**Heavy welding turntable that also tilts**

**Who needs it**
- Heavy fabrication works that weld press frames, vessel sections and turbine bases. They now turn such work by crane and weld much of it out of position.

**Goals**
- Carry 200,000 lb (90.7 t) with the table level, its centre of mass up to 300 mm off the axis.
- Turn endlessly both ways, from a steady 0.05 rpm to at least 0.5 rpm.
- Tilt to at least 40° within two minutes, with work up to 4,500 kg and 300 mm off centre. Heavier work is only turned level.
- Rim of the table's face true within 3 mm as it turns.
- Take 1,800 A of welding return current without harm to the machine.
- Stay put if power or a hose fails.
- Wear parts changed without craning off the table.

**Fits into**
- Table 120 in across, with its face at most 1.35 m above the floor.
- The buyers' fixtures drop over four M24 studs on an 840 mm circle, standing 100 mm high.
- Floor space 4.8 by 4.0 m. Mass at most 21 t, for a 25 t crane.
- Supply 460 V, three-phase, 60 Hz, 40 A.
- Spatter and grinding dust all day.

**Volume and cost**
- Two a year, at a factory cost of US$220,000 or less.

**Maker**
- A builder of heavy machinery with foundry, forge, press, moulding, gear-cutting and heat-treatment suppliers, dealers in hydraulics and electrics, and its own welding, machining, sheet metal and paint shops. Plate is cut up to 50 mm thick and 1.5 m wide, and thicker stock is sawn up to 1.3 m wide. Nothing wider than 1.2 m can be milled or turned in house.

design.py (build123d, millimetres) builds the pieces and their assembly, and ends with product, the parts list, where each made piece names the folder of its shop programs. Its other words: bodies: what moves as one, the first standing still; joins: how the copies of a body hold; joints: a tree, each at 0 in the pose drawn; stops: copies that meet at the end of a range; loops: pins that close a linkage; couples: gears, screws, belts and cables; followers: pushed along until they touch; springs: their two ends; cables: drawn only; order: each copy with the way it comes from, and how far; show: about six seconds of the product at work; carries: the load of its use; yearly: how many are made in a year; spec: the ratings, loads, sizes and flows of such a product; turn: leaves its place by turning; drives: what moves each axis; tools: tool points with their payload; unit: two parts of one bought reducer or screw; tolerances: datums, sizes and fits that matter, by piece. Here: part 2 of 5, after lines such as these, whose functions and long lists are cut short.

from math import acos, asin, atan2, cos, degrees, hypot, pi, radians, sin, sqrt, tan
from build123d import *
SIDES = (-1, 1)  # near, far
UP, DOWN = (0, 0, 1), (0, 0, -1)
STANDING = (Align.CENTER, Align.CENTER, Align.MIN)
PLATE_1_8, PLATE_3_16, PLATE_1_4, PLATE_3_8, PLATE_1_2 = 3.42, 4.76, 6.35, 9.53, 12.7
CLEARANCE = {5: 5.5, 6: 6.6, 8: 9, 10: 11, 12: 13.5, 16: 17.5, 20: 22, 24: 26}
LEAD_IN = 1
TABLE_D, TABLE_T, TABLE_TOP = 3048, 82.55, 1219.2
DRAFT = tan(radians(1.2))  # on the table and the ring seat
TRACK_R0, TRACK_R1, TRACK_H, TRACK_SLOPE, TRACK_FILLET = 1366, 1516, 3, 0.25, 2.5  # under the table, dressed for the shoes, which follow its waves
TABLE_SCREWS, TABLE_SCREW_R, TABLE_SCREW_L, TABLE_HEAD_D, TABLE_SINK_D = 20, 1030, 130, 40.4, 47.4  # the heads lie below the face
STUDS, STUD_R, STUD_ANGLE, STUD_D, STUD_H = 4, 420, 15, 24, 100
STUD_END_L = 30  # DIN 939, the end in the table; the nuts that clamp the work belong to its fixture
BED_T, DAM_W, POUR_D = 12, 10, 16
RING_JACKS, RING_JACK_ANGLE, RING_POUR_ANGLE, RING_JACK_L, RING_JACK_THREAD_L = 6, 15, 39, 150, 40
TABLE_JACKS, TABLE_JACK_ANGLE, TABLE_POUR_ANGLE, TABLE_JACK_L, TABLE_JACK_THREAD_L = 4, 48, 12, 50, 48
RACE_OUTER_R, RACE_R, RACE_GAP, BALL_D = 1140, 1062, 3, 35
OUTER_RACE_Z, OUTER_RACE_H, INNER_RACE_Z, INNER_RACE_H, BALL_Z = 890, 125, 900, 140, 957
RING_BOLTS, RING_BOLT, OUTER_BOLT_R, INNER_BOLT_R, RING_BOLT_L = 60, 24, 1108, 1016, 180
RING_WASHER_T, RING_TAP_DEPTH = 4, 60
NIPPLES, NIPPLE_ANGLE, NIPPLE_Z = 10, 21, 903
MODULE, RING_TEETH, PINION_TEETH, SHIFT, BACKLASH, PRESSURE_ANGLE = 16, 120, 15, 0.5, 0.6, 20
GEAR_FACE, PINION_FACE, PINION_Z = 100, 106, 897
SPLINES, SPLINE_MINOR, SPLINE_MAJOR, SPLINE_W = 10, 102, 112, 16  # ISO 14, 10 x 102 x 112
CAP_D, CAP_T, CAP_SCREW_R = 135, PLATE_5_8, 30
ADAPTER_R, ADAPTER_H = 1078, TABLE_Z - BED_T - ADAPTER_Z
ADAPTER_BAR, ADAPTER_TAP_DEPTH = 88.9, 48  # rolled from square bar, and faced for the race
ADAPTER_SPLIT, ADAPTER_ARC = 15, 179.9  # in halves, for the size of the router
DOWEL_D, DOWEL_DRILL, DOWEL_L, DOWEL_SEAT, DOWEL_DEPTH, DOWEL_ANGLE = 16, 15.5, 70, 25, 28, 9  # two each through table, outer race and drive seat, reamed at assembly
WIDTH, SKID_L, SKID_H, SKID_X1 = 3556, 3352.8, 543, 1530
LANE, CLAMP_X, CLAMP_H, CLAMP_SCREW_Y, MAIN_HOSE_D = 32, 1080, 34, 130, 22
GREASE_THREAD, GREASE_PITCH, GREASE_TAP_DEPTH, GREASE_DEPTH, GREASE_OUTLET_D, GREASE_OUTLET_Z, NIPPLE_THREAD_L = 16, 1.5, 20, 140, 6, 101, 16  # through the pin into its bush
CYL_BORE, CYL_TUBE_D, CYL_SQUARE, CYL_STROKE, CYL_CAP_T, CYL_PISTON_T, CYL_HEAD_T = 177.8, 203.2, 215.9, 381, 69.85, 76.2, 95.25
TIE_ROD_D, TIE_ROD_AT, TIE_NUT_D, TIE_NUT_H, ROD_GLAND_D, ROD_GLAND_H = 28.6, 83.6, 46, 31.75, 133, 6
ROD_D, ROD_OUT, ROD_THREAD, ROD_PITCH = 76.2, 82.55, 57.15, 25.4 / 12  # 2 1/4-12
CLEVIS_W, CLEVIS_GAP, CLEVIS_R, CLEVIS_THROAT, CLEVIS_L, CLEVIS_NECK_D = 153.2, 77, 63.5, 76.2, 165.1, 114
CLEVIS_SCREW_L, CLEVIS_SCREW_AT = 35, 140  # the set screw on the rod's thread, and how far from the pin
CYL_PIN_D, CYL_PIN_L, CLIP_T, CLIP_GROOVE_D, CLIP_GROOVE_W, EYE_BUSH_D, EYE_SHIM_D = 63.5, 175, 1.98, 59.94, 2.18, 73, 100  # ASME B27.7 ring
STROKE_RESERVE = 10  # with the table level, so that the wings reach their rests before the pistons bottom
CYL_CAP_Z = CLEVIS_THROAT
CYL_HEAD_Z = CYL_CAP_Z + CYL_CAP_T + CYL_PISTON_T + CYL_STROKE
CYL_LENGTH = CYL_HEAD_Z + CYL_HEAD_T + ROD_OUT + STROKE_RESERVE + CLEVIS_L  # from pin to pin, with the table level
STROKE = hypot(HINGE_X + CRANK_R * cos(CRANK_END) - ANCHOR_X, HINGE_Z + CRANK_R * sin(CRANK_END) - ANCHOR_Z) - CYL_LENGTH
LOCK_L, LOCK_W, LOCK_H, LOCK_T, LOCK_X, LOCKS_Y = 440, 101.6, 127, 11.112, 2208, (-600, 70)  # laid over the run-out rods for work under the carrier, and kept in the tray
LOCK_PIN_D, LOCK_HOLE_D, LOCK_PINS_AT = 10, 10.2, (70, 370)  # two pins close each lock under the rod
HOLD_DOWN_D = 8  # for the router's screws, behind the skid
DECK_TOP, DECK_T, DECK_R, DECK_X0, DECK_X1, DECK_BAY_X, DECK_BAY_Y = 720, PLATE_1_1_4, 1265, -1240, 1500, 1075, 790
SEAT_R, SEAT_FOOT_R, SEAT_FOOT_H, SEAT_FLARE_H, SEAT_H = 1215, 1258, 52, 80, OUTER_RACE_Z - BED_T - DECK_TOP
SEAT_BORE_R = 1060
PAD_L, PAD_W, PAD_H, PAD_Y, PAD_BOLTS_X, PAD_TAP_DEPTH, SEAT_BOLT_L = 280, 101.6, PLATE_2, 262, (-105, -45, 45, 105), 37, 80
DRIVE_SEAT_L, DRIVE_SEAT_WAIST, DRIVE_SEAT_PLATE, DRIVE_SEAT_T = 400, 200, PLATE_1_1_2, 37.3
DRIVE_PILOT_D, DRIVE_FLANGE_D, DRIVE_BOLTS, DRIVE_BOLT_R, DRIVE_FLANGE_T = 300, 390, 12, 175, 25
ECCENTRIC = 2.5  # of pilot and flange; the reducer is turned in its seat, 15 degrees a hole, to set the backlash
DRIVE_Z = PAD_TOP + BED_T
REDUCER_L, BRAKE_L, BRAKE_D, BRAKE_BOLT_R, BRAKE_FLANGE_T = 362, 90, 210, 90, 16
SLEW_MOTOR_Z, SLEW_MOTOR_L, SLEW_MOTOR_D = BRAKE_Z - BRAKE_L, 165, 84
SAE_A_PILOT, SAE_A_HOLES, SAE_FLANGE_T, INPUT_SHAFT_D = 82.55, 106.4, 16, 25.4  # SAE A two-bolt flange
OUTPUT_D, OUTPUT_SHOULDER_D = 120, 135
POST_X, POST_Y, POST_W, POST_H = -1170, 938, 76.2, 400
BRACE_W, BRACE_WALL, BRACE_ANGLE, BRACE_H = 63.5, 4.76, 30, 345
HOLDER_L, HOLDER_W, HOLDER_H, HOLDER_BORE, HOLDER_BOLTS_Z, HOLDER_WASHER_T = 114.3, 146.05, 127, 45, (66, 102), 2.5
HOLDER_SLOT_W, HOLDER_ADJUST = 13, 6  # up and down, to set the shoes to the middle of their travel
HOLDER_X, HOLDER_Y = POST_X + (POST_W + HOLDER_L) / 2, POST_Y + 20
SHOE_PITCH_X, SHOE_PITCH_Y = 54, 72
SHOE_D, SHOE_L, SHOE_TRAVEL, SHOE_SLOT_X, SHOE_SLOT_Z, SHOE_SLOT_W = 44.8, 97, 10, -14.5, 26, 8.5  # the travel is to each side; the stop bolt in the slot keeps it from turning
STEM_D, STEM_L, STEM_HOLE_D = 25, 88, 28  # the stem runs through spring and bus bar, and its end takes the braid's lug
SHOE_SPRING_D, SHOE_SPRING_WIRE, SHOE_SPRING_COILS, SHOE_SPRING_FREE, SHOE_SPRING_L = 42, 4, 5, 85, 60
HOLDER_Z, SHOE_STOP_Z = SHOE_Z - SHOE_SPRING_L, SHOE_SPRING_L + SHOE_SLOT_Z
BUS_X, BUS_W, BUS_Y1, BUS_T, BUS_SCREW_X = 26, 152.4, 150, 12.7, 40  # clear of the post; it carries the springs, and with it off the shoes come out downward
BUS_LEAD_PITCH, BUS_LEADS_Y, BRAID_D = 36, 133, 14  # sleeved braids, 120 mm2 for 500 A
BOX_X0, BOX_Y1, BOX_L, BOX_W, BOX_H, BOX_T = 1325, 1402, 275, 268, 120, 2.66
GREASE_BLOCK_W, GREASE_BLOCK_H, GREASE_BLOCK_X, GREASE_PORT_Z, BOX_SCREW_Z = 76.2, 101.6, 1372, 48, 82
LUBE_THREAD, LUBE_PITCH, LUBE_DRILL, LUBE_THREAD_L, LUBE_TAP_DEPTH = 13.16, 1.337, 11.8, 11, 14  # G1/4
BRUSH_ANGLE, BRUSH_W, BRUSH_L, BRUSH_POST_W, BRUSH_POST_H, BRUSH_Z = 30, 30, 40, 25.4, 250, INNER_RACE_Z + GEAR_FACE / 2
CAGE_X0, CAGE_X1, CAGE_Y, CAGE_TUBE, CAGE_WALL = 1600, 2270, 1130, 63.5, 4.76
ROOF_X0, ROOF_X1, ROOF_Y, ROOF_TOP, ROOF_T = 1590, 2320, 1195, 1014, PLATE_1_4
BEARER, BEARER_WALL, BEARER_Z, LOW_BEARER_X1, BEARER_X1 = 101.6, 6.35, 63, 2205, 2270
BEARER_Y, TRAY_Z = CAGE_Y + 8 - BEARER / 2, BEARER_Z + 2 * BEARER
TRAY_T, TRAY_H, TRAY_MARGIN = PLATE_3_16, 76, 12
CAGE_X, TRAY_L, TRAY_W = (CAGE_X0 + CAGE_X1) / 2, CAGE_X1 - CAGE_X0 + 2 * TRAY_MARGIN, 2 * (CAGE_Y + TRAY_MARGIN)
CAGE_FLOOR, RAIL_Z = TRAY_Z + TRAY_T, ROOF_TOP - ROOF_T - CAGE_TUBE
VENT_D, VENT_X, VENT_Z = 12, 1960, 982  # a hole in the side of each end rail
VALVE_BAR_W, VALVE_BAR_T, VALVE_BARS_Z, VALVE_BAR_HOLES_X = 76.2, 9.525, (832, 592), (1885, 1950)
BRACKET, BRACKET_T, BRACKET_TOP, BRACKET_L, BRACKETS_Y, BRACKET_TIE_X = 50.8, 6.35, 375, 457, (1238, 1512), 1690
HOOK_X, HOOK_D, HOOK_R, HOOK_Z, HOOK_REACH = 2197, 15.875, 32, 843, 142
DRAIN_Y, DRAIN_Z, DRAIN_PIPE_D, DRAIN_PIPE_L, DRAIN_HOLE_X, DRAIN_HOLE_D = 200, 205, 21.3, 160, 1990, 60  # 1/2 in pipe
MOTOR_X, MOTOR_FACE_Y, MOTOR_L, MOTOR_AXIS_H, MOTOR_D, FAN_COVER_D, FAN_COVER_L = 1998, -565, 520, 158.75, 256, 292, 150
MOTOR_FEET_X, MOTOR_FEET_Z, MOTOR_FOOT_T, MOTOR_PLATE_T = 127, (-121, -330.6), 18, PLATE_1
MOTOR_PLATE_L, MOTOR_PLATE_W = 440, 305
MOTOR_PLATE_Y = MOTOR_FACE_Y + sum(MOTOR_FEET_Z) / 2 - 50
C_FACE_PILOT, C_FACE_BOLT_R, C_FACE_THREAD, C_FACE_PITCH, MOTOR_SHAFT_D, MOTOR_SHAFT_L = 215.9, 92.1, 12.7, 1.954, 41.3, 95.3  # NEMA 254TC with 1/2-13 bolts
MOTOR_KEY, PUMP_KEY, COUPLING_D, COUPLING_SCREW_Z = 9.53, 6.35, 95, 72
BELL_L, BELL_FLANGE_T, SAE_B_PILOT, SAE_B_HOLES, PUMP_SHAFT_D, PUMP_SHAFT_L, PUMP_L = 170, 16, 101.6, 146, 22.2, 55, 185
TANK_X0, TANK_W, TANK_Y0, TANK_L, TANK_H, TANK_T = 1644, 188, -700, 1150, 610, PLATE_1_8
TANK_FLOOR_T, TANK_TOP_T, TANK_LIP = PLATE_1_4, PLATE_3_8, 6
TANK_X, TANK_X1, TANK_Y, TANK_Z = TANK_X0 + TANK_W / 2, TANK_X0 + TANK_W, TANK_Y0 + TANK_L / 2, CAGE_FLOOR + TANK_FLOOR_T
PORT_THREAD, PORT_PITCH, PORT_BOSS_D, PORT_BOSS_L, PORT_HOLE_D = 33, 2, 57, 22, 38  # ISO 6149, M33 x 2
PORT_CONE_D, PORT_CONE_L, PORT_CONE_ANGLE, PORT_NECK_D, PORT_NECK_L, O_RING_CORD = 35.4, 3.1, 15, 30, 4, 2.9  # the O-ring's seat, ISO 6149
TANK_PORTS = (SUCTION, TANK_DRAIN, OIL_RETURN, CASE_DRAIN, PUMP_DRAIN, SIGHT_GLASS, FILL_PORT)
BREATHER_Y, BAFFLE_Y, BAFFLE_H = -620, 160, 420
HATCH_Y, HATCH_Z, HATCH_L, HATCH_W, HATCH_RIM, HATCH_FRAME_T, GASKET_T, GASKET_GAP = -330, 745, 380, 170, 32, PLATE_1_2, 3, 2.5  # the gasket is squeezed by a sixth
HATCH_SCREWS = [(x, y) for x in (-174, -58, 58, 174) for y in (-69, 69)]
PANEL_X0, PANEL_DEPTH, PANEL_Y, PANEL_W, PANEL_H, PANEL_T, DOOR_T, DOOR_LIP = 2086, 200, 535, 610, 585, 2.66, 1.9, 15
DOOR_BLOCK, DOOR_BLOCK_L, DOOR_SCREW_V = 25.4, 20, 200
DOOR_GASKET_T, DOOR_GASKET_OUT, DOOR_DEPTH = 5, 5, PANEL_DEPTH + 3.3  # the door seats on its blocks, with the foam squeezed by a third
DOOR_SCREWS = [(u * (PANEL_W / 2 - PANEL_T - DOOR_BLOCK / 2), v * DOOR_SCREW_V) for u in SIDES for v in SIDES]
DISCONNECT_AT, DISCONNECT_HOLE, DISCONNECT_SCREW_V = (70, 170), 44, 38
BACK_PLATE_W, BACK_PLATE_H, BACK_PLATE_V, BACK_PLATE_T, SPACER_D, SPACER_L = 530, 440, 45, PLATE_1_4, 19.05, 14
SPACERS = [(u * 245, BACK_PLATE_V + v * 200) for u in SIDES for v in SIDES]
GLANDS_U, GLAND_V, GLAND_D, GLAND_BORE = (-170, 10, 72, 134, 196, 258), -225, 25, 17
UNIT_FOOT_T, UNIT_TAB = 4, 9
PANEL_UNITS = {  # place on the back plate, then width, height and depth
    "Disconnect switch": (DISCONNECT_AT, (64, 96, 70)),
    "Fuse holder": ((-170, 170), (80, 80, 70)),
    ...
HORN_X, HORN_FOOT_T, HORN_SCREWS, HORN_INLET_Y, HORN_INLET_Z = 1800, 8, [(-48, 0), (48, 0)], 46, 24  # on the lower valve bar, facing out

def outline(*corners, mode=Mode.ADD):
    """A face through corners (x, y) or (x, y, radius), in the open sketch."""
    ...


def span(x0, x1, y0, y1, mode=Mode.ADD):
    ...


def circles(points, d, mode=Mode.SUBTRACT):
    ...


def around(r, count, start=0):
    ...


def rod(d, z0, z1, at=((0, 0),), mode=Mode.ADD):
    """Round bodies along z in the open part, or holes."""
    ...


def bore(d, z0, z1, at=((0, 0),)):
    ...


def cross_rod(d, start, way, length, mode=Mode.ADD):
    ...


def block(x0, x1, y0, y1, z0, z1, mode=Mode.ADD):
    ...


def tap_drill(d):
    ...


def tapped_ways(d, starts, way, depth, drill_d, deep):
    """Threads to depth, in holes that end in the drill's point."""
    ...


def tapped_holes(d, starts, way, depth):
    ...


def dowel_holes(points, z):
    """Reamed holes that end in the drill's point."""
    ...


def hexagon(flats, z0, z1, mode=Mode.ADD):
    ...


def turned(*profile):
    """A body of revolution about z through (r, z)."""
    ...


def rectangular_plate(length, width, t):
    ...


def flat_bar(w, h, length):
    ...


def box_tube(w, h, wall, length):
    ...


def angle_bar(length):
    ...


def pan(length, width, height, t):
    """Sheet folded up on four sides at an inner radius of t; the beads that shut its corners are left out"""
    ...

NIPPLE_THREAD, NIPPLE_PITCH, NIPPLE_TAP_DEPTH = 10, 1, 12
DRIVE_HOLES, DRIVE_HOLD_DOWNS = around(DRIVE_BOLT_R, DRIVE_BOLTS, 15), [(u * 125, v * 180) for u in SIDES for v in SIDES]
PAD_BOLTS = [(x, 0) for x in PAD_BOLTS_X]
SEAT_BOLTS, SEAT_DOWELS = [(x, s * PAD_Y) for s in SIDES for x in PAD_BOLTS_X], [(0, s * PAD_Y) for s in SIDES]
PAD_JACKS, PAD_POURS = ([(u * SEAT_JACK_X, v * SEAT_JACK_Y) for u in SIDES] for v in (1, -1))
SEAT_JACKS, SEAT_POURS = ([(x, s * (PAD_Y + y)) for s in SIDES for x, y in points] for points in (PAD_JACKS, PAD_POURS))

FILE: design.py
def make_drive_pad():
    with BuildPart() as p:
        add(flat_bar(PAD_L, PAD_W, PAD_H))
        tapped_holes(20, [(x, y, PAD_H) for x, y in PAD_BOLTS], DOWN, PAD_TAP_DEPTH)
        dowel_holes([(0, 0)], PAD_H)
    return p.part


def drive_seat_plate(bore_d, t):
    quarter = [(DRIVE_SEAT_L / 2, DRIVE_SEAT_WAIST / 2, 40), (PAD_L / 2, PAD_Y + PAD_W / 2, 10)]
    with BuildPart() as p:
        with BuildSketch():
            outline(*[(u * x, v * y, r) for u, v in ((1, 1), (-1, 1), (-1, -1), (1, -1)) for x, y, r in quarter[::u * v]])
            circles([(0, 0)], bore_d)
            circles(DRIVE_HOLD_DOWNS, HOLD_DOWN_D)
        extrude(amount=t / 2, both=True)
    return p.part


def make_drive_seat():
    """The reducer bears on its underside; the gauge runs on its top, which is ground parallel."""
    with BuildPart() as p:
        add(drive_seat_plate(DRIVE_PILOT_D, DRIVE_SEAT_T))
        for d, points in ((16, DRIVE_HOLES), (CLEARANCE[20], SEAT_BOLTS), (DOWEL_D, SEAT_DOWELS), (12, SEAT_JACKS), (POUR_D, SEAT_POURS)):
            bore(d, -DRIVE_SEAT_T / 2, DRIVE_SEAT_T / 2, points)
    return p.part


SEAT_PROFILE = [(SEAT_BORE_R - SEAT_H * DRAFT, 0), (SEAT_FOOT_R, 0), (SEAT_FOOT_R - SEAT_FOOT_H * DRAFT, SEAT_FOOT_H, 12), (SEAT_R + (SEAT_H - SEAT_FLARE_H) * DRAFT, SEAT_FLARE_H, 25),
                (SEAT_R, SEAT_H), (SEAT_BORE_R, SEAT_H)]
RACE_DOWELS = around(OUTER_BOLT_R, 2, DOWEL_ANGLE)
RACE_JACKS, RACE_POURS = (around(OUTER_BOLT_R, RING_JACKS, angle) for angle in (RING_JACK_ANGLE, RING_POUR_ANGLE))


def make_ring_seat():
    with BuildPart() as p:
        add(turned(*SEAT_PROFILE))
        tapped_holes(RING_BOLT, [(x, y, SEAT_H) for x, y in around(OUTER_BOLT_R, RING_BOLTS)], DOWN, RING_TAP_DEPTH)
        dowel_holes(RACE_DOWELS, SEAT_H)
    return p.part


# Table
def table_profile(stock=0):
    """It is cast face down, with stock on its face and its track."""
    rim, high = TABLE_D / 2, TRACK_H + stock
    track = [(TRACK_R0, 0, TRACK_FILLET), (TRACK_R0 + high * TRACK_SLOPE, -high), (TRACK_R1 - high * TRACK_SLOPE, -high), (TRACK_R1, 0, TRACK_FILLET)]
    return [(0, 0), *track, (rim - TABLE_T * DRAFT, 0), (rim + stock * DRAFT, TABLE_T + stock), (0, TABLE_T + stock)]


STUD_TAP_DEPTH = STUD_END_L + 6
TABLE_SCREW_ANGLE, TABLE_DOWELS = 3, around(TABLE_SCREW_R, 2, DOWEL_ANGLE)
TABLE_HOLES = around(TABLE_SCREW_R, TABLE_SCREWS, TABLE_SCREW_ANGLE)
TABLE_JACK_HOLES, TABLE_POURS = (around(TABLE_SCREW_R, TABLE_JACKS, angle) for angle in (TABLE_JACK_ANGLE, TABLE_POUR_ANGLE))


def make_table():
    with BuildPart() as p:
        add(turned(*table_profile()))
        with Locations((0, 0, TABLE_T)):
            with PolarLocations(TABLE_SCREW_R, TABLE_SCREWS, TABLE_SCREW_ANGLE):
                CounterSinkHole(CLEARANCE[20] / 2, TABLE_SINK_D / 2, counter_sink_angle=90)
        tapped_holes(STUD_D, [(x, y, TABLE_T) for x, y in around(STUD_R, STUDS, STUD_ANGLE)], DOWN, STUD_TAP_DEPTH)
        bore(DOWEL_D, 0, TABLE_T, TABLE_DOWELS)
        bore(POUR_D, 0, TABLE_T, TABLE_POURS)
        bore(tap_drill(20), 0, TABLE_T, TABLE_JACK_HOLES)
        bore(20, 0, TABLE_JACK_THREAD_L, TABLE_JACK_HOLES)
    return p.part


def on_half(r, count, start=0):
    return [(x, y) for x, y in around(r, count, start - ADAPTER_SPLIT) if y > 0]


ADAPTER_BOLTS, ADAPTER_SCREWS, ADAPTER_DOWELS = on_half(INNER_BOLT_R, RING_BOLTS), on_half(TABLE_SCREW_R, TABLE_SCREWS, TABLE_SCREW_ANGLE), on_half(TABLE_SCREW_R, 2, DOWEL_ANGLE)
ADAPTER_HOLD_DOWNS = on_half(TABLE_SCREW_R, 10, 33)  # for the router's screws


def make_adapter_half():
    with BuildPart() as p:
        with BuildSketch(Plane.XZ):
            span(ADAPTER_R - ADAPTER_BAR, ADAPTER_R, 0, ADAPTER_H)
        revolve(axis=Axis.Z, revolution_arc=ADAPTER_ARC)
        tapped_holes(RING_BOLT, [(x, y, 0) for x, y in ADAPTER_BOLTS], UP, ADAPTER_TAP_DEPTH)
        tapped_holes(20, [(x, y, ADAPTER_H) for x, y in ADAPTER_SCREWS], DOWN, ADAPTER_TAP_DEPTH)
        dowel_holes(ADAPTER_DOWELS, ADAPTER_H)
        bore(HOLD_DOWN_D, 0, ADAPTER_H, ADAPTER_HOLD_DOWNS)
    return p.part


# Gears
def polar(r, angle):
    return Vector(r * cos(angle), r * sin(angle))


def base_radius(teeth):
    return MODULE * teeth / 2 * cos(radians(PRESSURE_ANGLE))


def half_tooth(teeth, r, thicker):
    """Half the angle that a shifted involute tooth takes at radius r."""
    alpha, pitch_r = radians(PRESSURE_ANGLE), MODULE * teeth / 2
    there = acos(min(1, base_radius(teeth) / r))
    return (pi / 2 + 2 * SHIFT * tan(alpha)) / teeth + thicker / (2 * pitch_r) + tan(alpha) - alpha - (tan(there) - there)


def tooth_ring(teeth, r0, r1, thicker, steps, round_root=False):
    """The outline of an outside gear whose flanks run from radius r0 to r1, with a tooth on +x."""
    flank = [(r, half_tooth(teeth, r, thicker)) for r in (r0 + (r1 - r0) * (k / steps) ** 2 for k in range(steps + 1))]
    edges, foot, step = [], flank[0][1], 2 * pi / teeth
    root = r0 / cos(step / 2 - foot) - r0 * tan(step / 2 - foot) if round_root else r0
    for k in range(teeth):
        mid = k * step
        for s in SIDES:
            points = [polar(r, mid + s * a) for r, a in flank]
            edges.append(Edge.make_spline(points) if steps > 2 else Edge.make_three_point_arc(*points))
        edges.append(Edge.make_three_point_arc(*(polar(r1, mid + s * flank[-1][1]) for s in (-1, 0, 1))))
        edges.append(Edge.make_three_point_arc(polar(r0, mid + foot), polar(root, mid + step / 2), polar(r0, mid + step - foot)))
    face = Face(Wire.combine(edges, 1e-4)[0])
    return face if face.normal_at().Z > 0 else -face


def splines(minor, major, width):
    """Straight-sided splines with round crests, as a sketch."""
    with BuildSketch(mode=Mode.PRIVATE) as section:
        for k in range(SPLINES // 2):
            Rectangle(2 * major, width, rotation=360 * k / SPLINES)
        Circle(major / 2, mode=Mode.INTERSECT)
        Circle(minor / 2)
    return section.sketch


PINION_TIP_R = MODULE * (PINION_TEETH / 2 + SHIFT + 1)
PINION_HOLES = [(u * 58, v * 58) for u in SIDES for v in SIDES]  # they hold it on the mill
RING_TIP_R, RING_ROOT_R = MODULE * (RING_TEETH / 2 + SHIFT - 1), MODULE * (RING_TEETH / 2 + SHIFT + 1.25)


def make_pinion():
    with BuildPart() as p:
        with BuildSketch():
            add(tooth_ring(PINION_TEETH, base_radius(PINION_TEETH), PINION_TIP_R, -BACKLASH, 10, round_root=True))
            circles(PINION_HOLES, HOLD_DOWN_D)
            add(splines(SPLINE_MINOR, SPLINE_MAJOR, SPLINE_W), mode=Mode.SUBTRACT)
        extrude(amount=PINION_FACE)
    return p.part


def make_pinion_cap():
    with BuildPart() as p:
        with BuildSketch():
            Circle(CAP_D / 2)
            circles(around(CAP_SCREW_R, 3), CLEARANCE[12])
        extrude(amount=CAP_T / 2, both=True)
    return p.part


# Welding return
POST_HOLES, HOLDER_TAP_DEPTH = [(POST_W / 2, HOLDER_Y - POST_Y, HOLDER_Z - DECK_TOP + z) for z in HOLDER_BOLTS_Z], 36


def make_return_post():
    with BuildPart() as p:
        add(flat_bar(POST_W, POST_W, POST_H))
        tapped_holes(10, POST_HOLES, (-1, 0, 0), HOLDER_TAP_DEPTH)
    return p.part


BRACE_L = BRACE_H / cos(radians(BRACE_ANGLE)) - BRACE_W / 2 * tan(radians(90 - BRACE_ANGLE)) - BRACE_W / 2 * tan(radians(BRACE_ANGLE))


def make_post_brace():
    with BuildPart() as p:
        with Locations((0, 0, -BRACE_W)):
            add(box_tube(BRACE_W, BRACE_W, BRACE_WALL, BRACE_L + 3 * BRACE_W))
        a, b = radians(BRACE_ANGLE), radians(90 - BRACE_ANGLE)
        split(bisect_by=Plane((0, 0, 0), z_dir=(-sin(a), 0, cos(a))), keep=Keep.TOP)
        split(bisect_by=Plane((0, 0, BRACE_L), z_dir=(sin(b), 0, cos(b))), keep=Keep.BOTTOM)
    return p.part


SHOES = [(u * SHOE_PITCH_X / 2, v * SHOE_PITCH_Y / 2) for v in SIDES for u in SIDES]
SHOE_STOPS = [((x, s * HOLDER_W / 2, SHOE_STOP_Z), s) for (x, _), s in zip(SHOES, sorted(2 * SIDES))]
BUS_SCREWS, BUS_LEADS = [(s * BUS_SCREW_X, 0) for s in SIDES], [(BUS_X + BUS_LEAD_PITCH * (k - 1.5), BUS_LEADS_Y) for k in range(4)]


def make_shoe_holder():
    with BuildPart() as p:
        add(flat_bar(HOLDER_L, HOLDER_W, HOLDER_H))
        bore(HOLDER_BORE, 0, HOLDER_H, SHOES)
        for start, s in SHOE_STOPS:
            cross_rod(8, start, (0, -s, 0), (HOLDER_W - SHOE_PITCH_Y) / 2, Mode.SUBTRACT)
        with BuildSketch(Plane.YZ):
            with Locations(*[(0, z) for z in HOLDER_BOLTS_Z]):
                SlotCenterToCenter(2 * HOLDER_ADJUST, HOLDER_SLOT_W, rotation=90)
        extrude(amount=HOLDER_L / 2, both=True, mode=Mode.SUBTRACT)
        tapped_holes(10, [(x, y, 0) for x, y in BUS_SCREWS], UP, HOLDER_TAP_DEPTH)
    return p.part


SHOE_TAP_DEPTH = 24
SHOE_PROFILE = [(0, -STEM_L), (STEM_D / 2 - 0.5, -STEM_L), (STEM_D / 2, 0.5 - STEM_L), (STEM_D / 2, 0), (SHOE_D / 2 - 1, 0), (SHOE_D / 2, 1), (SHOE_D / 2, SHOE_L - 3), (SHOE_D / 2 - 3, SHOE_L), (0, SHOE_L)]


def make_return_shoe():
    with BuildPart() as p:
        add(turned(*SHOE_PROFILE))
        with BuildSketch(Plane.YZ.offset(SHOE_SLOT_X)):
            with Locations((0, SHOE_SLOT_Z)):
                SlotCenterToCenter(2 * SHOE_TRAVEL, SHOE_SLOT_W, rotation=90)
        extrude(amount=-SHOE_D, mode=Mode.SUBTRACT)
        tapped_holes(12, [(0, 0, -STEM_L)], UP, SHOE_TAP_DEPTH)
    return p.part


def make_shoe_spring():
    with BuildPart() as p:
        rod(SHOE_SPRING_D, 0, SHOE_SPRING_L)
        bore(SHOE_SPRING_D - 2 * SHOE_SPRING_WIRE, 0, SHOE_SPRING_L)
    return p.part


BUS_HOLES = [(STEM_HOLE_D, SHOES), (CLEARANCE[10], BUS_SCREWS), (CLEARANCE[12], BUS_LEADS)]


def make_bus_bar():
    with BuildPart() as p:
        with BuildSketch():
            span(BUS_X - BUS_W / 2, BUS_X + BUS_W / 2, -HOLDER_W / 2, BUS_Y1)
            for d, points in BUS_HOLES:
                circles(points, d)
        extrude(amount=BUS_T / 2, both=True)
    return p.part


# Gear lubrication
GREASE_PORTS = [((GREASE_BLOCK_W / 2, 0, GREASE_PORT_Z), (-1, 0, 0), GREASE_BLOCK_W / 2 + 8), ((0, -GREASE_BLOCK_W / 2, GREASE_PORT_Z), (0, 1, 0), GREASE_BLOCK_W / 2 - 2)]
BOX_TAP_DEPTH = 18


def make_grease_block():
    with BuildPart() as p:
        add(flat_bar(GREASE_BLOCK_W, GREASE_BLOCK_W, GREASE_BLOCK_H))
        for start, way, deep in GREASE_PORTS:
            tapped_ways(LUBE_THREAD, [start], way, LUBE_TAP_DEPTH, LUBE_DRILL, deep)
        tapped_holes(8, [(0, GREASE_BLOCK_W / 2, BOX_SCREW_Z)], (0, -1, 0), BOX_TAP_DEPTH)
    return p.part


BOX_SCREW = (GREASE_BLOCK_X - BOX_X0 - BOX_L / 2, -BOX_W / 2, BOX_H - BOX_SCREW_Z)


def make_lubricator_cover():
    with BuildPart() as p:
        add(pan(BOX_L, BOX_W, BOX_H, BOX_T))
        cross_rod(CLEARANCE[8], BOX_SCREW, (0, 1, 0), 2 * BOX_T, Mode.SUBTRACT)
    return p.part


BRUSH_PORT = (BRUSH_POST_W / 2, 0, BRUSH_Z - DECK_TOP)


def make_brush_post():
    with BuildPart() as p:
        add(flat_bar(BRUSH_POST_W, BRUSH_POST_W, BRUSH_POST_H))
        cross_rod(LUBE_THREAD, BRUSH_PORT, (-1, 0, 0), BRUSH_POST_W, Mode.SUBTRACT)
    return p.part


# Cage
def make_lower_bearer():
    return box_tube(BEARER, BEARER, BEARER_WALL, LOW_BEARER_X1 - SKID_X1)


def make_upper_bearer():
    return box_tube(BEARER, BEARER, BEARER_WALL, BEARER_X1 - SKID_X1)


CROSS_BEARER_L = 2 * BEARER_Y - BEARER


def make_inner_bearer():
    return box_tube(BEARER, BEARER, BEARER_WALL, CROSS_BEARER_L)


DRAIN_BORE_AT = (-BEARER / 2, DRAIN_Z - (TRAY_Z - BEARER / 2), CROSS_BEARER_L / 2 - DRAIN_Y)


def make_outer_bearer():
    with BuildPart() as p:
        add(box_tube(BEARER, BEARER, BEARER_WALL, CROSS_BEARER_L))
        cross_rod(21.5, DRAIN_BORE_AT, (1, 0, 0), BEARER, Mode.SUBTRACT)
    return p.part


def make_bearer_cap():
    with BuildPart() as p:
        with BuildSketch():
            RectangleRounded(BEARER - BEARER_WALL, BEARER - BEARER_WALL, 1.5 * BEARER_WALL)
        extrude(amount=PLATE_3_16 / 2, both=True)
    return p.part


TRAY_HOLE = (DRAIN_HOLE_X - CAGE_X, DRAIN_Y)


def make_tray():
    with BuildPart() as p:
        add(pan(TRAY_L, TRAY_W, TRAY_H, TRAY_T))
        bore(DRAIN_HOLE_D, 0, TRAY_T, [TRAY_HOLE])
    return p.part


def make_cage_post():
    return box_tube(CAGE_TUBE, CAGE_TUBE, CAGE_WALL, RAIL_Z - CAGE_FLOOR)


RAIL_VENT_AT = (-CAGE_TUBE / 2, VENT_Z - RAIL_Z - CAGE_TUBE / 2, VENT_X - CAGE_X0)


def make_end_rail():
    with BuildPart() as p:
        add(box_tube(CAGE_TUBE, CAGE_TUBE, CAGE_WALL, CAGE_X1 - CAGE_X0))
        cross_rod(VENT_D, RAIL_VENT_AT, (1, 0, 0), CAGE_WALL, Mode.SUBTRACT)
    return p.part


def make_long_rail():
    return box_tube(CAGE_TUBE, CAGE_TUBE, CAGE_WALL, 2 * (CAGE_Y - CAGE_TUBE))


def make_roof():
    with BuildPart() as p:
        with BuildSketch():
            RectangleRounded(ROOF_X1 - ROOF_X0, 2 * ROOF_Y, 6)
        extrude(amount=ROOF_T / 2, both=True)
    return p.part


VALVE_BAR_X0, VALVE_BAR_L = CAGE_X0 + CAGE_TUBE, CAGE_X1 - CAGE_X0 - 2 * CAGE_TUBE


def make_upper_valve_bar():
    with BuildPart() as p:
        add(flat_bar(VALVE_BAR_W, VALVE_BAR_T, VALVE_BAR_L))
        for x in VALVE_BAR_HOLES_X:
            cross_rod(CLEARANCE[10], (0, -VALVE_BAR_T, x - VALVE_BAR_X0), (0, 1, 0), 2 * VALVE_BAR_T, Mode.SUBTRACT)
    return p.part


def make_lower_valve_bar():
    with BuildPart() as p:
        add(flat_bar(VALVE_BAR_W, VALVE_BAR_T, VALVE_BAR_L))
        for x, _ in HORN_SCREWS:
            cross_rod(6, (0, -VALVE_BAR_T, HORN_X + x - VALVE_BAR_X0), (0, 1, 0), 2 * VALVE_BAR_T, Mode.SUBTRACT)
    return p.part


def make_bracket_angle():
    return angle_bar(BRACKET_L)


def make_bracket_tie():
    return angle_bar(BRACKETS_Y[1] - BRACKETS_Y[0] - BRACKET)


HOOK_DROP, HOOK_TIP = RAIL_Z + CAGE_TUBE - 8 - HOOK_Z, 95


def make_cable_hook():
    with BuildPart() as p:
        with BuildLine():
            FilletPolyline((0, 0, 0), (0, 0, -HOOK_DROP), (0, HOOK_REACH, -HOOK_DROP), (0, HOOK_REACH, HOOK_TIP - HOOK_DROP), radius=HOOK_R)
        with BuildSketch():
            Circle(HOOK_D / 2)
        sweep()
    return p.part


MOTOR_BOLTS = [(MOTOR_X + s * MOTOR_FEET_X, MOTOR_FACE_Y + z) for s in SIDES for z in MOTOR_FEET_Z]


def make_motor_plate():
    with BuildPart() as p:
        with BuildSketch():
            RectangleRounded(MOTOR_PLATE_W, MOTOR_PLATE_L, 12)
            circles([(x - MOTOR_X, y - MOTOR_PLATE_Y) for x, y in MOTOR_BOLTS], 12)
        extrude(amount=MOTOR_PLATE_T / 2, both=True)
    return p.part


# Tank
TANK_WALL_L = TANK_L - TANK_T
TANK_WALL_PORTS = [(TANK_Y0 + TANK_WALL_L - y, z - TANK_Z) for y, z in TANK_PORTS]
TANK_WALL_HATCH = (TANK_Y0 + TANK_WALL_L - HATCH_Y, HATCH_Z - TANK_Z)


def hatch_opening():
    with BuildSketch(mode=Mode.PRIVATE) as opening:
        RectangleRounded(HATCH_L - 2 * HATCH_RIM, HATCH_W - 2 * HATCH_RIM, 20)
    return opening.sketch


def make_tank_back():
    with BuildPart() as p:
        with BuildSketch(Plane.XZ):
            t, end = TANK_T, TANK_WALL_L
            outline((0, 0), (end, 0, 2 * t), (end, TANK_W), (end - t, TANK_W), (end - t, t, t), (0, t))
        extrude(amount=-TANK_H)
    return p.part


def make_tank_front():
    with BuildPart() as p:
        add(make_tank_back())
        bore(PORT_HOLE_D, 0, TANK_T, TANK_WALL_PORTS)
        extrude(Location(TANK_WALL_HATCH) * hatch_opening(), amount=TANK_T, mode=Mode.SUBTRACT)
    return p.part


def make_tank_floor():
    return rectangular_plate(TANK_W + 2 * TANK_LIP, TANK_L + 2 * TANK_LIP, TANK_FLOOR_T)


def make_tank_baffle():
    with BuildPart() as p:
        with BuildSketch():
            a, clip = TANK_W / 2 - TANK_T, 40  # the oil drains through the clipped corners
            outline((clip - a, 0), (a - clip, 0), (a, clip), (a, BAFFLE_H), (-a, BAFFLE_H), (-a, clip))
        extrude(amount=TANK_T / 2, both=True)
    return p.part


def make_tank_top():
    with BuildPart() as p:
        with BuildSketch():
            Rectangle(TANK_W + 2 * TANK_LIP, TANK_L + 2 * TANK_LIP)
            circles([(0, BREATHER_Y - TANK_Y)], PORT_HOLE_D)
        extrude(amount=TANK_TOP_T / 2, both=True)
    return p.part

def hatch_plate(t, hole_d, is_open):
    with BuildPart() as p:
        with BuildSketch():
            RectangleRounded(HATCH_L, HATCH_W, 12)
            circles(HATCH_SCREWS, hole_d)
            if is_open:
                add(hatch_opening(), mode=Mode.SUBTRACT)
        extrude(amount=t / 2, both=True)
    return p.part


def make_hatch_frame():
    """The tank's wall closes its tapped holes from behind."""
    return hatch_plate(HATCH_FRAME_T, 8, True)


def make_hatch_gasket():
    return hatch_plate(GASKET_T, CLEARANCE[8], True)


def make_hatch():
    return hatch_plate(PLATE_1_4, CLEARANCE[8], False)


PORT_THROAT_R = PORT_CONE_D / 2 - PORT_CONE_L * tan(radians(PORT_CONE_ANGLE))


def make_port_boss():
    r, outer, throat_z, c = PORT_THREAD / 2, PORT_BOSS_D / 2, PORT_BOSS_L - PORT_CONE_L, LEAD_IN / 2
    return turned((r + c, 0), (outer - c, 0), (outer, c), (outer, PORT_BOSS_L - c), (outer - c, PORT_BOSS_L),
                  (PORT_CONE_D / 2, PORT_BOSS_L), (PORT_THROAT_R, throat_z), (r, throat_z - PORT_THROAT_R + r), (r, c))


# Enclosure
GLAND_HOLES = [(u, GLAND_V) for u in GLANDS_U]


def make_enclosure():
    with BuildPart() as p:
        add(pan(PANEL_W, PANEL_H, PANEL_DEPTH, PANEL_T))
        bore(GLAND_D + 0.5, 0, PANEL_T, GLAND_HOLES)
    return p.part


DOOR_W, DOOR_H = (size + 2 * DOOR_GASKET_OUT + 4 * DOOR_T + 1 for size in (PANEL_W, PANEL_H))
DISCONNECT_SCREWS = [(DISCONNECT_AT[0], DISCONNECT_AT[1] + s * DISCONNECT_SCREW_V) for s in SIDES]
DOOR_HOLES = [(CLEARANCE[6], DOOR_SCREWS), (DISCONNECT_HOLE, [DISCONNECT_AT]), (CLEARANCE[5], DISCONNECT_SCREWS)]


def make_door():
    with BuildPart() as p:
        add(pan(DOOR_W, DOOR_H, DOOR_LIP, DOOR_T))
        for d, points in DOOR_HOLES:
            bore(d, 0, DOOR_T, [(-u, v) for u, v in points])
    return p.part


def make_door_gasket():
    with BuildPart() as p:
        with BuildSketch():
            Rectangle(PANEL_W + 2 * DOOR_GASKET_OUT, PANEL_H + 2 * DOOR_GASKET_OUT)
            Rectangle(PANEL_W - 2 * PANEL_T + 0.6, PANEL_H - 2 * PANEL_T + 0.6, mode=Mode.SUBTRACT)
        extrude(amount=DOOR_GASKET_T / 2, both=True)
    return p.part


def make_door_block():
    with BuildPart() as p:
        add(flat_bar(DOOR_BLOCK, DOOR_BLOCK, DOOR_BLOCK_L))
        bore(6, 0, DOOR_BLOCK_L)
    return p.part


def make_panel_spacer():
    with BuildPart() as p:
        rod(SPACER_D, 0, SPACER_L)
        bore(6, 0, SPACER_L)
    return p.part


def make_earth_boss():
    return make_panel_spacer()


UNIT_SCREWS = [(u + s * (size[0] / 2 + UNIT_TAB), v) for (u, v), size in PANEL_UNITS.values() for s in SIDES]


def make_back_plate():
    with BuildPart() as p:
        with BuildSketch():
            with Locations((0, BACK_PLATE_V)):
                RectangleRounded(BACK_PLATE_W, BACK_PLATE_H, 6)
            circles(SPACERS, CLEARANCE[6])
            circles(UNIT_SCREWS, 5)
        extrude(amount=BACK_PLATE_T / 2, both=True)
    return p.part


# Bought: fasteners
HEX = {6: (10, 4, 5.2), 8: (13, 5.3, 6.8), 10: (16, 6.4, 8.4), 12: (18, 7.5, 10.8), 12.7: (19.05, 7.9, 11.1), 16: (24, 10, 14.8), 20: (30, 12.5, 18), 24: (36, 15, 21.5)}  # flats, head, nut


def make_bolt(d, length):
    flats, head, _ = HEX[d]
    with BuildPart() as p:
        hexagon(flats, 0, head)
        rod(d, -length, 0)
    return p.part


def make_cap_screw(d, length):
    with BuildPart() as p:
        rod({5: 8.5, 6: 10, 8: 13, 12: 18}[d], 0, d)
        rod(d, -length, 0)
        hexagon({5: 4, 6: 5, 8: 6, 12: 10}[d], 0.45 * d, d, Mode.SUBTRACT)
    return p.part


def make_table_screw():
    head_r = TABLE_HEAD_D / 2 - 1
    with BuildPart() as p:
        add(turned((0, -TABLE_SCREW_L), (10, -TABLE_SCREW_L), (10, 10 - TABLE_HEAD_D / 2), (head_r, -1), (head_r, -0.2), (0, -0.2)))
        hexagon(12, -7, 0, Mode.SUBTRACT)
    return p.part


def make_nut(d, high):
    with BuildPart() as p:
        hexagon(HEX[d][0], 0, high)
        bore(d, 0, high)
    return p.part


def make_washer(bore_d, outer_d, t):
    with BuildPart() as p:
        rod(outer_d, 0, t)
        bore(bore_d, 0, t)
    return p.part


def make_dowel():
    with BuildPart() as p:
        rod(DOWEL_D, 0, DOWEL_L)
        chamfer(p.edges().filter_by(GeomType.CIRCLE), DOWEL_D / 10)
    return p.part


def make_stud():
    with BuildPart() as p:
        rod(STUD_D, -STUD_END_L, STUD_H)
        chamfer(p.edges().filter_by(GeomType.CIRCLE), 2)
    return p.part


def make_lock_pin():
    """The two balls behind the lock's far leg sink when the button is pressed."""
    r = LOCK_PIN_D / 2
    with BuildPart() as p:
        add(turned((0, -LOCK_W - 10), (r - 1, -LOCK_W - 10), (r, -LOCK_W - 9), (r, 0), (8, 0), (6, 12), (11, 16), (11, 20, 2), (4, 20), (4, 24, 1), (0, 24)))
        with Locations(*[(0, s * (r - 1), -LOCK_W - 1.6) for s in SIDES]):
            Sphere(1.7)
    return p.part


def make_o_ring():
    with BuildPart() as p:
        Torus((PORT_NECK_D + O_RING_CORD) / 2, O_RING_CORD / 2)
    return p.part


def make_grommet():
    r, lip, barb, inner = DRAIN_HOLE_D / 2, 4, 1.5, DRAIN_HOLE_D / 2 - 8
    return turned((inner, -lip, 2), (r - 1, -lip), (r + barb, 0), (r, 0), (r, TRAY_T), (r + lip, TRAY_T), (r + lip, TRAY_T + lip, 2), (inner, TRAY_T + lip, 2))


def make_hose_clamp():
    with BuildPart() as p:
        with BuildSketch(Plane.YZ):
            span(-CLAMP_SCREW_Y - 15, CLAMP_SCREW_Y + 15, 0, CLAMP_H)
            with GridLocations(LANE, 1, 7, 1):
                SlotCenterToCenter(MAIN_HOSE_D + 2, MAIN_HOSE_D, rotation=90, mode=Mode.SUBTRACT)
        extrude(amount=15, both=True)
        bore(CLEARANCE[8], 0, CLAMP_H, [(0, s * CLAMP_SCREW_Y) for s in SIDES])
    return p.part


def make_circlip():
    with BuildPart() as p:
        with BuildSketch():
            Circle(CLIP_GROOVE_D / 2 + 5)
            span(-9, 9, CLIP_GROOVE_D / 2, CLIP_GROOVE_D / 2 + 8)
            circles([(0, 0)], CLIP_GROOVE_D)
            span(-1.5, 1.5, 0, CYL_PIN_D, Mode.SUBTRACT)
        extrude(amount=CLIP_T)
    return p.part


def make_grease_nipple():
    with BuildPart() as p:
        rod(NIPPLE_THREAD, -8, 0)
        hexagon(17, 0, 12)
        add(turned((0, 12), (5, 12), (3, 19), (4, 22), (2.5, 26), (0, 26)))
    return p.part


def make_pin_nipple():
    with BuildPart() as p:
        rod(GREASE_THREAD, -NIPPLE_THREAD_L, 0)
        hexagon(22, 0, 5)
        add(turned((0, 5), (7, 5), (7, 8), (11, 8), (11, 11, 2), (0, 11)))
    return p.part


def make_lubricator():
    with BuildPart() as p:
        rod(LUBE_THREAD, -LUBE_THREAD_L, 0)
        add(turned((0, 0), (11, 0), (11, 6), (35, 24, 8), (35, 100), (33, 100), (33, 165, 6), (0, 165)))
    return p.part


def make_gear_brush():
    """Its bristles are drawn as a block, bent back to the tips of the teeth"""
    with BuildPart() as p:
        rod(LUBE_THREAD, -LUBE_THREAD_L, 0)
        block(-GEAR_FACE / 2, GEAR_FACE / 2, -BRUSH_W / 2, BRUSH_W / 2, 0, BRUSH_L / 2)
        block(2 - GEAR_FACE / 2, GEAR_FACE / 2 - 2, -BRUSH_W / 4, BRUSH_W / 4, 0, BRUSH_L - 0.3)
        bore(5, -LUBE_THREAD_L, BRUSH_L)
    return p.part


# Bought: resin beds, which fill their pour holes, and foam dams, drawn as squeezed
RING_DAMS_R, TABLE_DAMS_R = (RACE_R + RACE_GAP / 2, RACE_OUTER_R - 2 - DAM_W), (ADAPTER_R - ADAPTER_BAR, ADAPTER_R - DAM_W)


def bed_holes(holes, pours, pour_h):
    """Leaves room for bolts, dowels and jack screws in the open bed, and fills its pour holes."""
    for d, points in holes:
        bore(d, 0, BED_T, points)
    rod(POUR_D, BED_T, BED_T + pour_h, pours)


def round_bed(dams_r, *more):
    with BuildPart() as p:
        rod(2 * dams_r[1], 0, BED_T)
        bore(2 * (dams_r[0] + DAM_W), 0, BED_T)
        bed_holes(*more)
    return p.part


def make_ring_bed():
    return round_bed(RING_DAMS_R, [(CLEARANCE[RING_BOLT], around(OUTER_BOLT_R, RING_BOLTS)), (DOWEL_D, RACE_DOWELS), (CLEARANCE[16], RACE_JACKS)], RACE_POURS, OUTER_RACE_H)


def make_table_bed():
    return round_bed(TABLE_DAMS_R, [(CLEARANCE[20], TABLE_HOLES + TABLE_JACK_HOLES), (DOWEL_D, TABLE_DOWELS)], TABLE_POURS, TABLE_T)


def make_seat_bed():
    with BuildPart() as p:
        add(flat_bar(PAD_L - 2 * DAM_W, PAD_W - 2 * DAM_W, BED_T))
        bed_holes([(CLEARANCE[20], PAD_BOLTS), (DOWEL_D, [(0, 0)]), (CLEARANCE[12], PAD_JACKS)], PAD_POURS, DRIVE_SEAT_T)
    return p.part


def make_dam(r):
    return make_washer(2 * r, 2 * (r + DAM_W), BED_T)


def make_seat_dam():
    with BuildPart() as p:
        with BuildSketch():
            Rectangle(PAD_L, PAD_W)
            Rectangle(PAD_L - 2 * DAM_W, PAD_W - 2 * DAM_W, mode=Mode.SUBTRACT)
        extrude(amount=BED_T)
    return p.part


# Bought: slewing ring; the row of balls is drawn as one ring
def make_outer_race():
    with BuildPart() as p:
        add(turned((RACE_R + RACE_GAP / 2, 0), (RACE_OUTER_R - 2, 0), (RACE_OUTER_R, 2), (RACE_OUTER_R, OUTER_RACE_H - 2), (RACE_OUTER_R - 2, OUTER_RACE_H), (RACE_R + RACE_GAP / 2, OUTER_RACE_H)))
        with Locations((0, 0, BALL_Z - OUTER_RACE_Z)):
            Torus(RACE_R, BALL_D / 2)
        bore(CLEARANCE[RING_BOLT], 0, OUTER_RACE_H, around(OUTER_BOLT_R, RING_BOLTS))
        bore(DOWEL_D, 0, OUTER_RACE_H, RACE_DOWELS)
        bore(POUR_D, 0, OUTER_RACE_H, RACE_POURS)
        bore(16, 0, OUTER_RACE_H, RACE_JACKS)
        bore(CLEARANCE[16], 0, OUTER_RACE_H - RING_JACK_THREAD_L, RACE_JACKS)
        with Locations(*[Plane((x, y, NIPPLE_Z - OUTER_RACE_Z), z_dir=(x, y, 0)) for x, y in around(RACE_OUTER_R - NIPPLE_TAP_DEPTH, NIPPLES, NIPPLE_ANGLE)]):
            Cylinder(NIPPLE_THREAD / 2, NIPPLE_TAP_DEPTH + 1, align=STANDING, mode=Mode.SUBTRACT)
    return p.part


def make_geared_race():
    with BuildPart() as p:
        with BuildSketch():
            Circle(RACE_R - RACE_GAP / 2)
            add(tooth_ring(RING_TEETH, RING_TIP_R, RING_ROOT_R, BACKLASH, 2), mode=Mode.SUBTRACT)
        extrude(amount=INNER_RACE_H)
        bore(2 * RING_ROOT_R + 6, GEAR_FACE, INNER_RACE_H)
        with Locations((0, 0, BALL_Z - INNER_RACE_Z)):
            Torus(RACE_R, BALL_D / 2 + 0.3, mode=Mode.SUBTRACT)
        bore(CLEARANCE[RING_BOLT], 0, INNER_RACE_H, around(INNER_BOLT_R, RING_BOLTS))
    return p.part


def make_ring_seal():
    lip = RACE_R - RACE_GAP / 2 + 0.3
    return turned((lip, 9), (RACE_R + 6, 0), (RACE_R + 16, 0), (RACE_R + 16, 6), (RACE_R + 8, 6), (lip, 13))


# Bought: slewing drive
NOSE_H, PILOT_H, SHOULDER_H = 98, 32, PINION_Z - DRIVE_Z
GEARS_D, GEARS_Z0, GEARS_Z1 = 290, -212, -67  # the case of the last stage
CARRIER_Z, SUN_D, SUN_TOP, STUB_L = -192, 50, -102, 40  # the last planet carrier, the sun shaft and its end in the brake


def make_reducer_housing():
    r, pilot = GEARS_D / 2, DRIVE_PILOT_D / 2 - 0.05
    with BuildPart() as p:
        with Locations((0, ECCENTRIC)):
            add(turned((0, -DRIVE_FLANGE_T), (DRIVE_FLANGE_D / 2, -DRIVE_FLANGE_T), (DRIVE_FLANGE_D / 2, 0), (pilot, 0), (pilot, PILOT_H - 4), (pilot - 2, PILOT_H), (0, PILOT_H)))
        bore(r, -DRIVE_FLANGE_T, PILOT_H)
        bore(CLEARANCE[16], -DRIVE_FLANGE_T, 0, [(x, y + ECCENTRIC) for x, y in around(DRIVE_BOLT_R, 2 * DRIVE_BOLTS)])
        add(turned((OUTPUT_D / 2 + 0.05, NOSE_H), (95, NOSE_H), (125, PILOT_H + 25), (r, PILOT_H + 10), (r, GEARS_Z0), (120, GEARS_Z0 - 15), (120, 22 - REDUCER_L), (BRAKE_D / 2, 20 - REDUCER_L),
                   (BRAKE_D / 2, -REDUCER_L), (SUN_D / 2 + 0.05, -REDUCER_L), (SUN_D / 2 + 0.05, 35 - REDUCER_L), (100, 35 - REDUCER_L), (100, GEARS_Z1), (OUTPUT_D / 2 + 0.05, GEARS_Z1)))
        bore(244, GEARS_Z0, GEARS_Z1)
        bore(10, -REDUCER_L, 22 - REDUCER_L, around(BRAKE_BOLT_R, 6, 30))
    return p.part


SPLINE_TOP = SHOULDER_H + PINION_FACE - 2


def make_reducer_output():
    with BuildPart() as p:
        add(turned((0, SHOULDER_H), (OUTPUT_SHOULDER_D / 2, SHOULDER_H), (OUTPUT_SHOULDER_D / 2, NOSE_H + 0.2), (OUTPUT_D / 2, NOSE_H + 0.2), (OUTPUT_D / 2, GEARS_Z1 - 0.2), (112, GEARS_Z1 - 0.2),
                   (112, CARRIER_Z), (SUN_D / 2 + 0.5, CARRIER_Z), (SUN_D / 2 + 0.5, SUN_TOP), (0, SUN_TOP)))
        with BuildSketch(Plane.XY.offset(SHOULDER_H)):
            add(splines(SPLINE_MINOR - 0.06, SPLINE_MAJOR - 0.5, SPLINE_W - 0.1))  # f7, a11 and d10
        extrude(amount=SPLINE_TOP - SHOULDER_H)
        bore(12, SPLINE_TOP - 30, SPLINE_TOP, around(CAP_SCREW_R, 3))
    return p.part


def make_reducer_input():
    with BuildPart() as p:
        rod(SUN_D, -REDUCER_L, SUN_TOP - 0.2)
        rod(SUN_D + 30, 35.2 - REDUCER_L, 75 - REDUCER_L)
        hexagon(INPUT_SHAFT_D, -REDUCER_L - STUB_L, -REDUCER_L)
    return p.part


BRAKE_HUB_D, BRAKE_DISC_D = 50, 104
SAE_A_BOLTS = [(s * SAE_A_HOLES / 2, 0) for s in SIDES]


def make_brake_housing():
    with BuildPart() as p:
        rod(BRAKE_D, -BRAKE_FLANGE_T, 0)
        rod(150, -BRAKE_L, -BRAKE_FLANGE_T)
        bore(BRAKE_HUB_D + 0.1, -BRAKE_L, 0)
        bore(BRAKE_DISC_D + 2, -55.2, -19.8)
        bore(SAE_A_PILOT, -BRAKE_L, 7 - BRAKE_L)
        bore(CLEARANCE[10], -BRAKE_FLANGE_T, 0, around(BRAKE_BOLT_R, 6, 30))
        bore(12, -BRAKE_L, 24 - BRAKE_L, SAE_A_BOLTS)
    return p.part


def make_brake_hub():
    with BuildPart() as p:
        rod(BRAKE_HUB_D, 8 - BRAKE_L, 0)
        for z in (-55, -40, -25):
            rod(BRAKE_DISC_D, z, z + 5)
        hexagon(INPUT_SHAFT_D + 0.05, -BRAKE_L, 0, Mode.SUBTRACT)  # the splines are drawn as a hexagon
    return p.part


SLEW_PORT_X, SLEW_PORT_Z = 105, -125


def make_slew_motor():
    with BuildPart() as p:
        with BuildSketch():
            SlotOverall(SAE_A_HOLES + 28, 60)
            Circle(50)
            circles(SAE_A_BOLTS, CLEARANCE[12])
        extrude(amount=-SAE_FLANGE_T)
        rod(SAE_A_PILOT - 0.1, 0, 6)
        rod(SLEW_MOTOR_D - 14, -60, -SAE_FLANGE_T)
        rod(SLEW_MOTOR_D, -SLEW_MOTOR_L, -60)
        block(-45, 45, 30, SLEW_PORT_X, SLEW_PORT_Z - 35, SLEW_PORT_Z + 35)  # counterbalance and cross-port relief valves
        bore(32.1, -100, 6)
        bore(56.4, -130.2, -99.8)
    return p.part


def make_slew_motor_shaft():
    with BuildPart() as p:
        rod(56, -130, -100)
        rod(32, -100, 8)
        hexagon(INPUT_SHAFT_D, 8, 46)
    return p.part


# Bought: tilt cylinders, along z from the anchor pin, with the pins along y
CLEVIS_ROOT_T = 30


def clevis(z, way):
    """A fork about a pin at z, whose throat lies toward way."""
    with BuildPart() as p:
        with BuildSketch(Plane.XZ):
            tip, throat, root = z - way * CLEVIS_R, z + way * CLEVIS_THROAT, z + way * (CLEVIS_THROAT + CLEVIS_ROOT_T)
            outline((-CLEVIS_R, tip, CLEVIS_R), (CLEVIS_R, tip, CLEVIS_R), (CLEVIS_R, z + way * 25, 60), (CLEVIS_NECK_D / 2 + 2, throat), (CLEVIS_NECK_D / 2 + 2, root),
                    (-CLEVIS_NECK_D / 2 - 2, root), (-CLEVIS_NECK_D / 2 - 2, throat), (-CLEVIS_R, z + way * 25, 60))
            circles([(0, z)], CYL_PIN_D)
        extrude(amount=CLEVIS_W / 2, both=True)
        block(-CYL_SQUARE, CYL_SQUARE, -CLEVIS_GAP / 2, CLEVIS_GAP / 2, *sorted((tip, throat)), Mode.SUBTRACT)
    return p.part


CYL_PORT_Z, CAP_PORT_Z, CYL_HALF = CYL_HEAD_Z + CYL_CAP_T / 2, CYL_CAP_Z + CYL_CAP_T / 2, CYL_SQUARE / 2
TIE_RODS = [(u * TIE_ROD_AT, v * TIE_ROD_AT) for u in SIDES for v in SIDES]
PISTON_Z, HEAD_FACE_Z, ROD_END_Z = CYL_CAP_Z + CYL_CAP_T, CYL_HEAD_Z + CYL_HEAD_T, CYL_LENGTH - CLEVIS_L
ROD_THREAD_L = CLEVIS_L - CLEVIS_THROAT
GAUGE_PORT, GAUGE_PORT_L = (CYL_HALF, 45, CAP_PORT_Z), 14  # M12 x 1.5, into the cap's side of the piston
CLEVIS_SCREW = (ROD_THREAD / 2, 0, CYL_LENGTH - CLEVIS_SCREW_AT)


def make_cylinder_barrel():
    with BuildPart() as p:
        for z, t in ((CYL_CAP_Z, CYL_CAP_T), (CYL_HEAD_Z, CYL_HEAD_T)):
            with BuildSketch(Plane.XY.offset(z)):
                RectangleRounded(CYL_SQUARE, CYL_SQUARE, 6)
            extrude(amount=t)
        add(clevis(0, 1))
        rod(CYL_TUBE_D, PISTON_Z, CYL_HEAD_Z)
        rod(TIE_ROD_D, CYL_CAP_Z - TIE_NUT_H - 4, CYL_HEAD_Z + 1, TIE_RODS)
        rod(TIE_NUT_D, CYL_CAP_Z - TIE_NUT_H, CYL_CAP_Z, TIE_RODS)
        rod(ROD_GLAND_D, HEAD_FACE_Z, HEAD_FACE_Z + ROD_GLAND_H)
        bore(CYL_BORE, PISTON_Z, CYL_HEAD_Z)
        bore(ROD_D + 0.1, CYL_HEAD_Z, CYL_LENGTH)
        cross_rod(PORT_THREAD, (CYL_HALF - 22, 0, CYL_PORT_Z), (1, 0, 0), 22, Mode.SUBTRACT)
        cross_rod(12, GAUGE_PORT, (-1, 0, 0), GAUGE_PORT_L, Mode.SUBTRACT)
    return p.part


def make_cylinder_rod():
    with BuildPart() as p:
        rod(CYL_BORE - 0.1, PISTON_Z + STROKE_RESERVE, CYL_HEAD_Z - STROKE)
        rod(ROD_D, PISTON_Z + STROKE_RESERVE, ROD_END_Z)
        rod(ROD_THREAD, ROD_END_Z, ROD_END_Z + ROD_THREAD_L)
    return p.part


def make_rod_clevis():
    with BuildPart() as p:
        add(clevis(CYL_LENGTH, -1))
        rod(CLEVIS_NECK_D, ROD_END_Z, ROD_END_Z + ROD_THREAD_L)
        bore(ROD_THREAD, ROD_END_Z, ROD_END_Z + ROD_THREAD_L)
        cross_rod(12, (0, 0, CLEVIS_SCREW[2]), (1, 0, 0), CLEVIS_NECK_D, Mode.SUBTRACT)
    return p.part


def make_holding_valve():
    with BuildPart() as p:
        rod(PORT_THREAD, -18, 0)
        hexagon(46, 0, 18)
        rod(34, 18, 70)
        hexagon(46, 36, 54)
        block(-32, 32, -48, 48, 70, 135)
        rod(28, 135, 152, [(0, -26), (0, 26)])
        for y in (-26, 26):
            cross_rod(26, (32, y, 105), (1, 0, 0), 40)
    return p.part


# Bought: power unit; the motor's shaft lies along z, with y up. The shafts of motor and pump are drawn with their cases
JUNCTION_Z, JUNCTION_TOP = -250, 212


def shaft_key(d, size, z0, z1, mode=Mode.ADD):
    block(-size / 2, size / 2, 0, (d + size) / 2, z0, z1, mode)


def make_pump_motor():
    with BuildPart() as p:
        with BuildSketch(Plane.XY.offset(-40)):
            Circle(MOTOR_D / 2 - 2)
            with PolarLocations(MOTOR_D / 2, 19, start_angle=-18, angular_range=216, endpoint=True):
                Rectangle(34, 6)
        extrude(amount=-(MOTOR_L - FAN_COVER_L - 40))
        rod(MOTOR_D - 12, -40, 0)
        rod(C_FACE_PILOT, 0, 6)
        rod(MOTOR_SHAFT_D, 6, MOTOR_SHAFT_L)
        shaft_key(MOTOR_SHAFT_D, MOTOR_KEY, 22, MOTOR_SHAFT_L)
        r, back = FAN_COVER_D / 2, -MOTOR_L
        add(turned((0, back), (r, back, 38), (r, back + FAN_COVER_L), (0, back + FAN_COVER_L)))
        with BuildSketch(Plane.XY.offset(back)):
            for ring in range(20, 105, 19):
                Circle(124 - ring)
                Circle(113 - ring, mode=Mode.SUBTRACT)
            for angle in range(0, 180, 45):
                Rectangle(FAN_COVER_D, 5, rotation=angle, mode=Mode.SUBTRACT)
        extrude(amount=30, mode=Mode.SUBTRACT)
        low, z0, z1 = -MOTOR_AXIS_H, MOTOR_FEET_Z[1] - 25, MOTOR_FEET_Z[0] + 25
        block(-MOTOR_FEET_X - 22, MOTOR_FEET_X + 22, low, low + MOTOR_FOOT_T, z0, z1)
        block(-85, 85, low, -80, z0, z1)
        block(-50, 50, 100, 150, JUNCTION_Z - 50, JUNCTION_Z + 50)
        block(-80, 80, 150, JUNCTION_TOP, JUNCTION_Z - 75, JUNCTION_Z + 75)
        for x in SIDES:
            for z in MOTOR_FEET_Z:
                cross_rod(CLEARANCE[12], (x * MOTOR_FEET_X, low, z), (0, 1, 0), MOTOR_FOOT_T, Mode.SUBTRACT)
        bore(C_FACE_THREAD, -22, 6, around(C_FACE_BOLT_R, 4, 45))
    return p.part


SAE_B_BOLTS = [(s * SAE_B_HOLES / 2, 0) for s in SIDES]
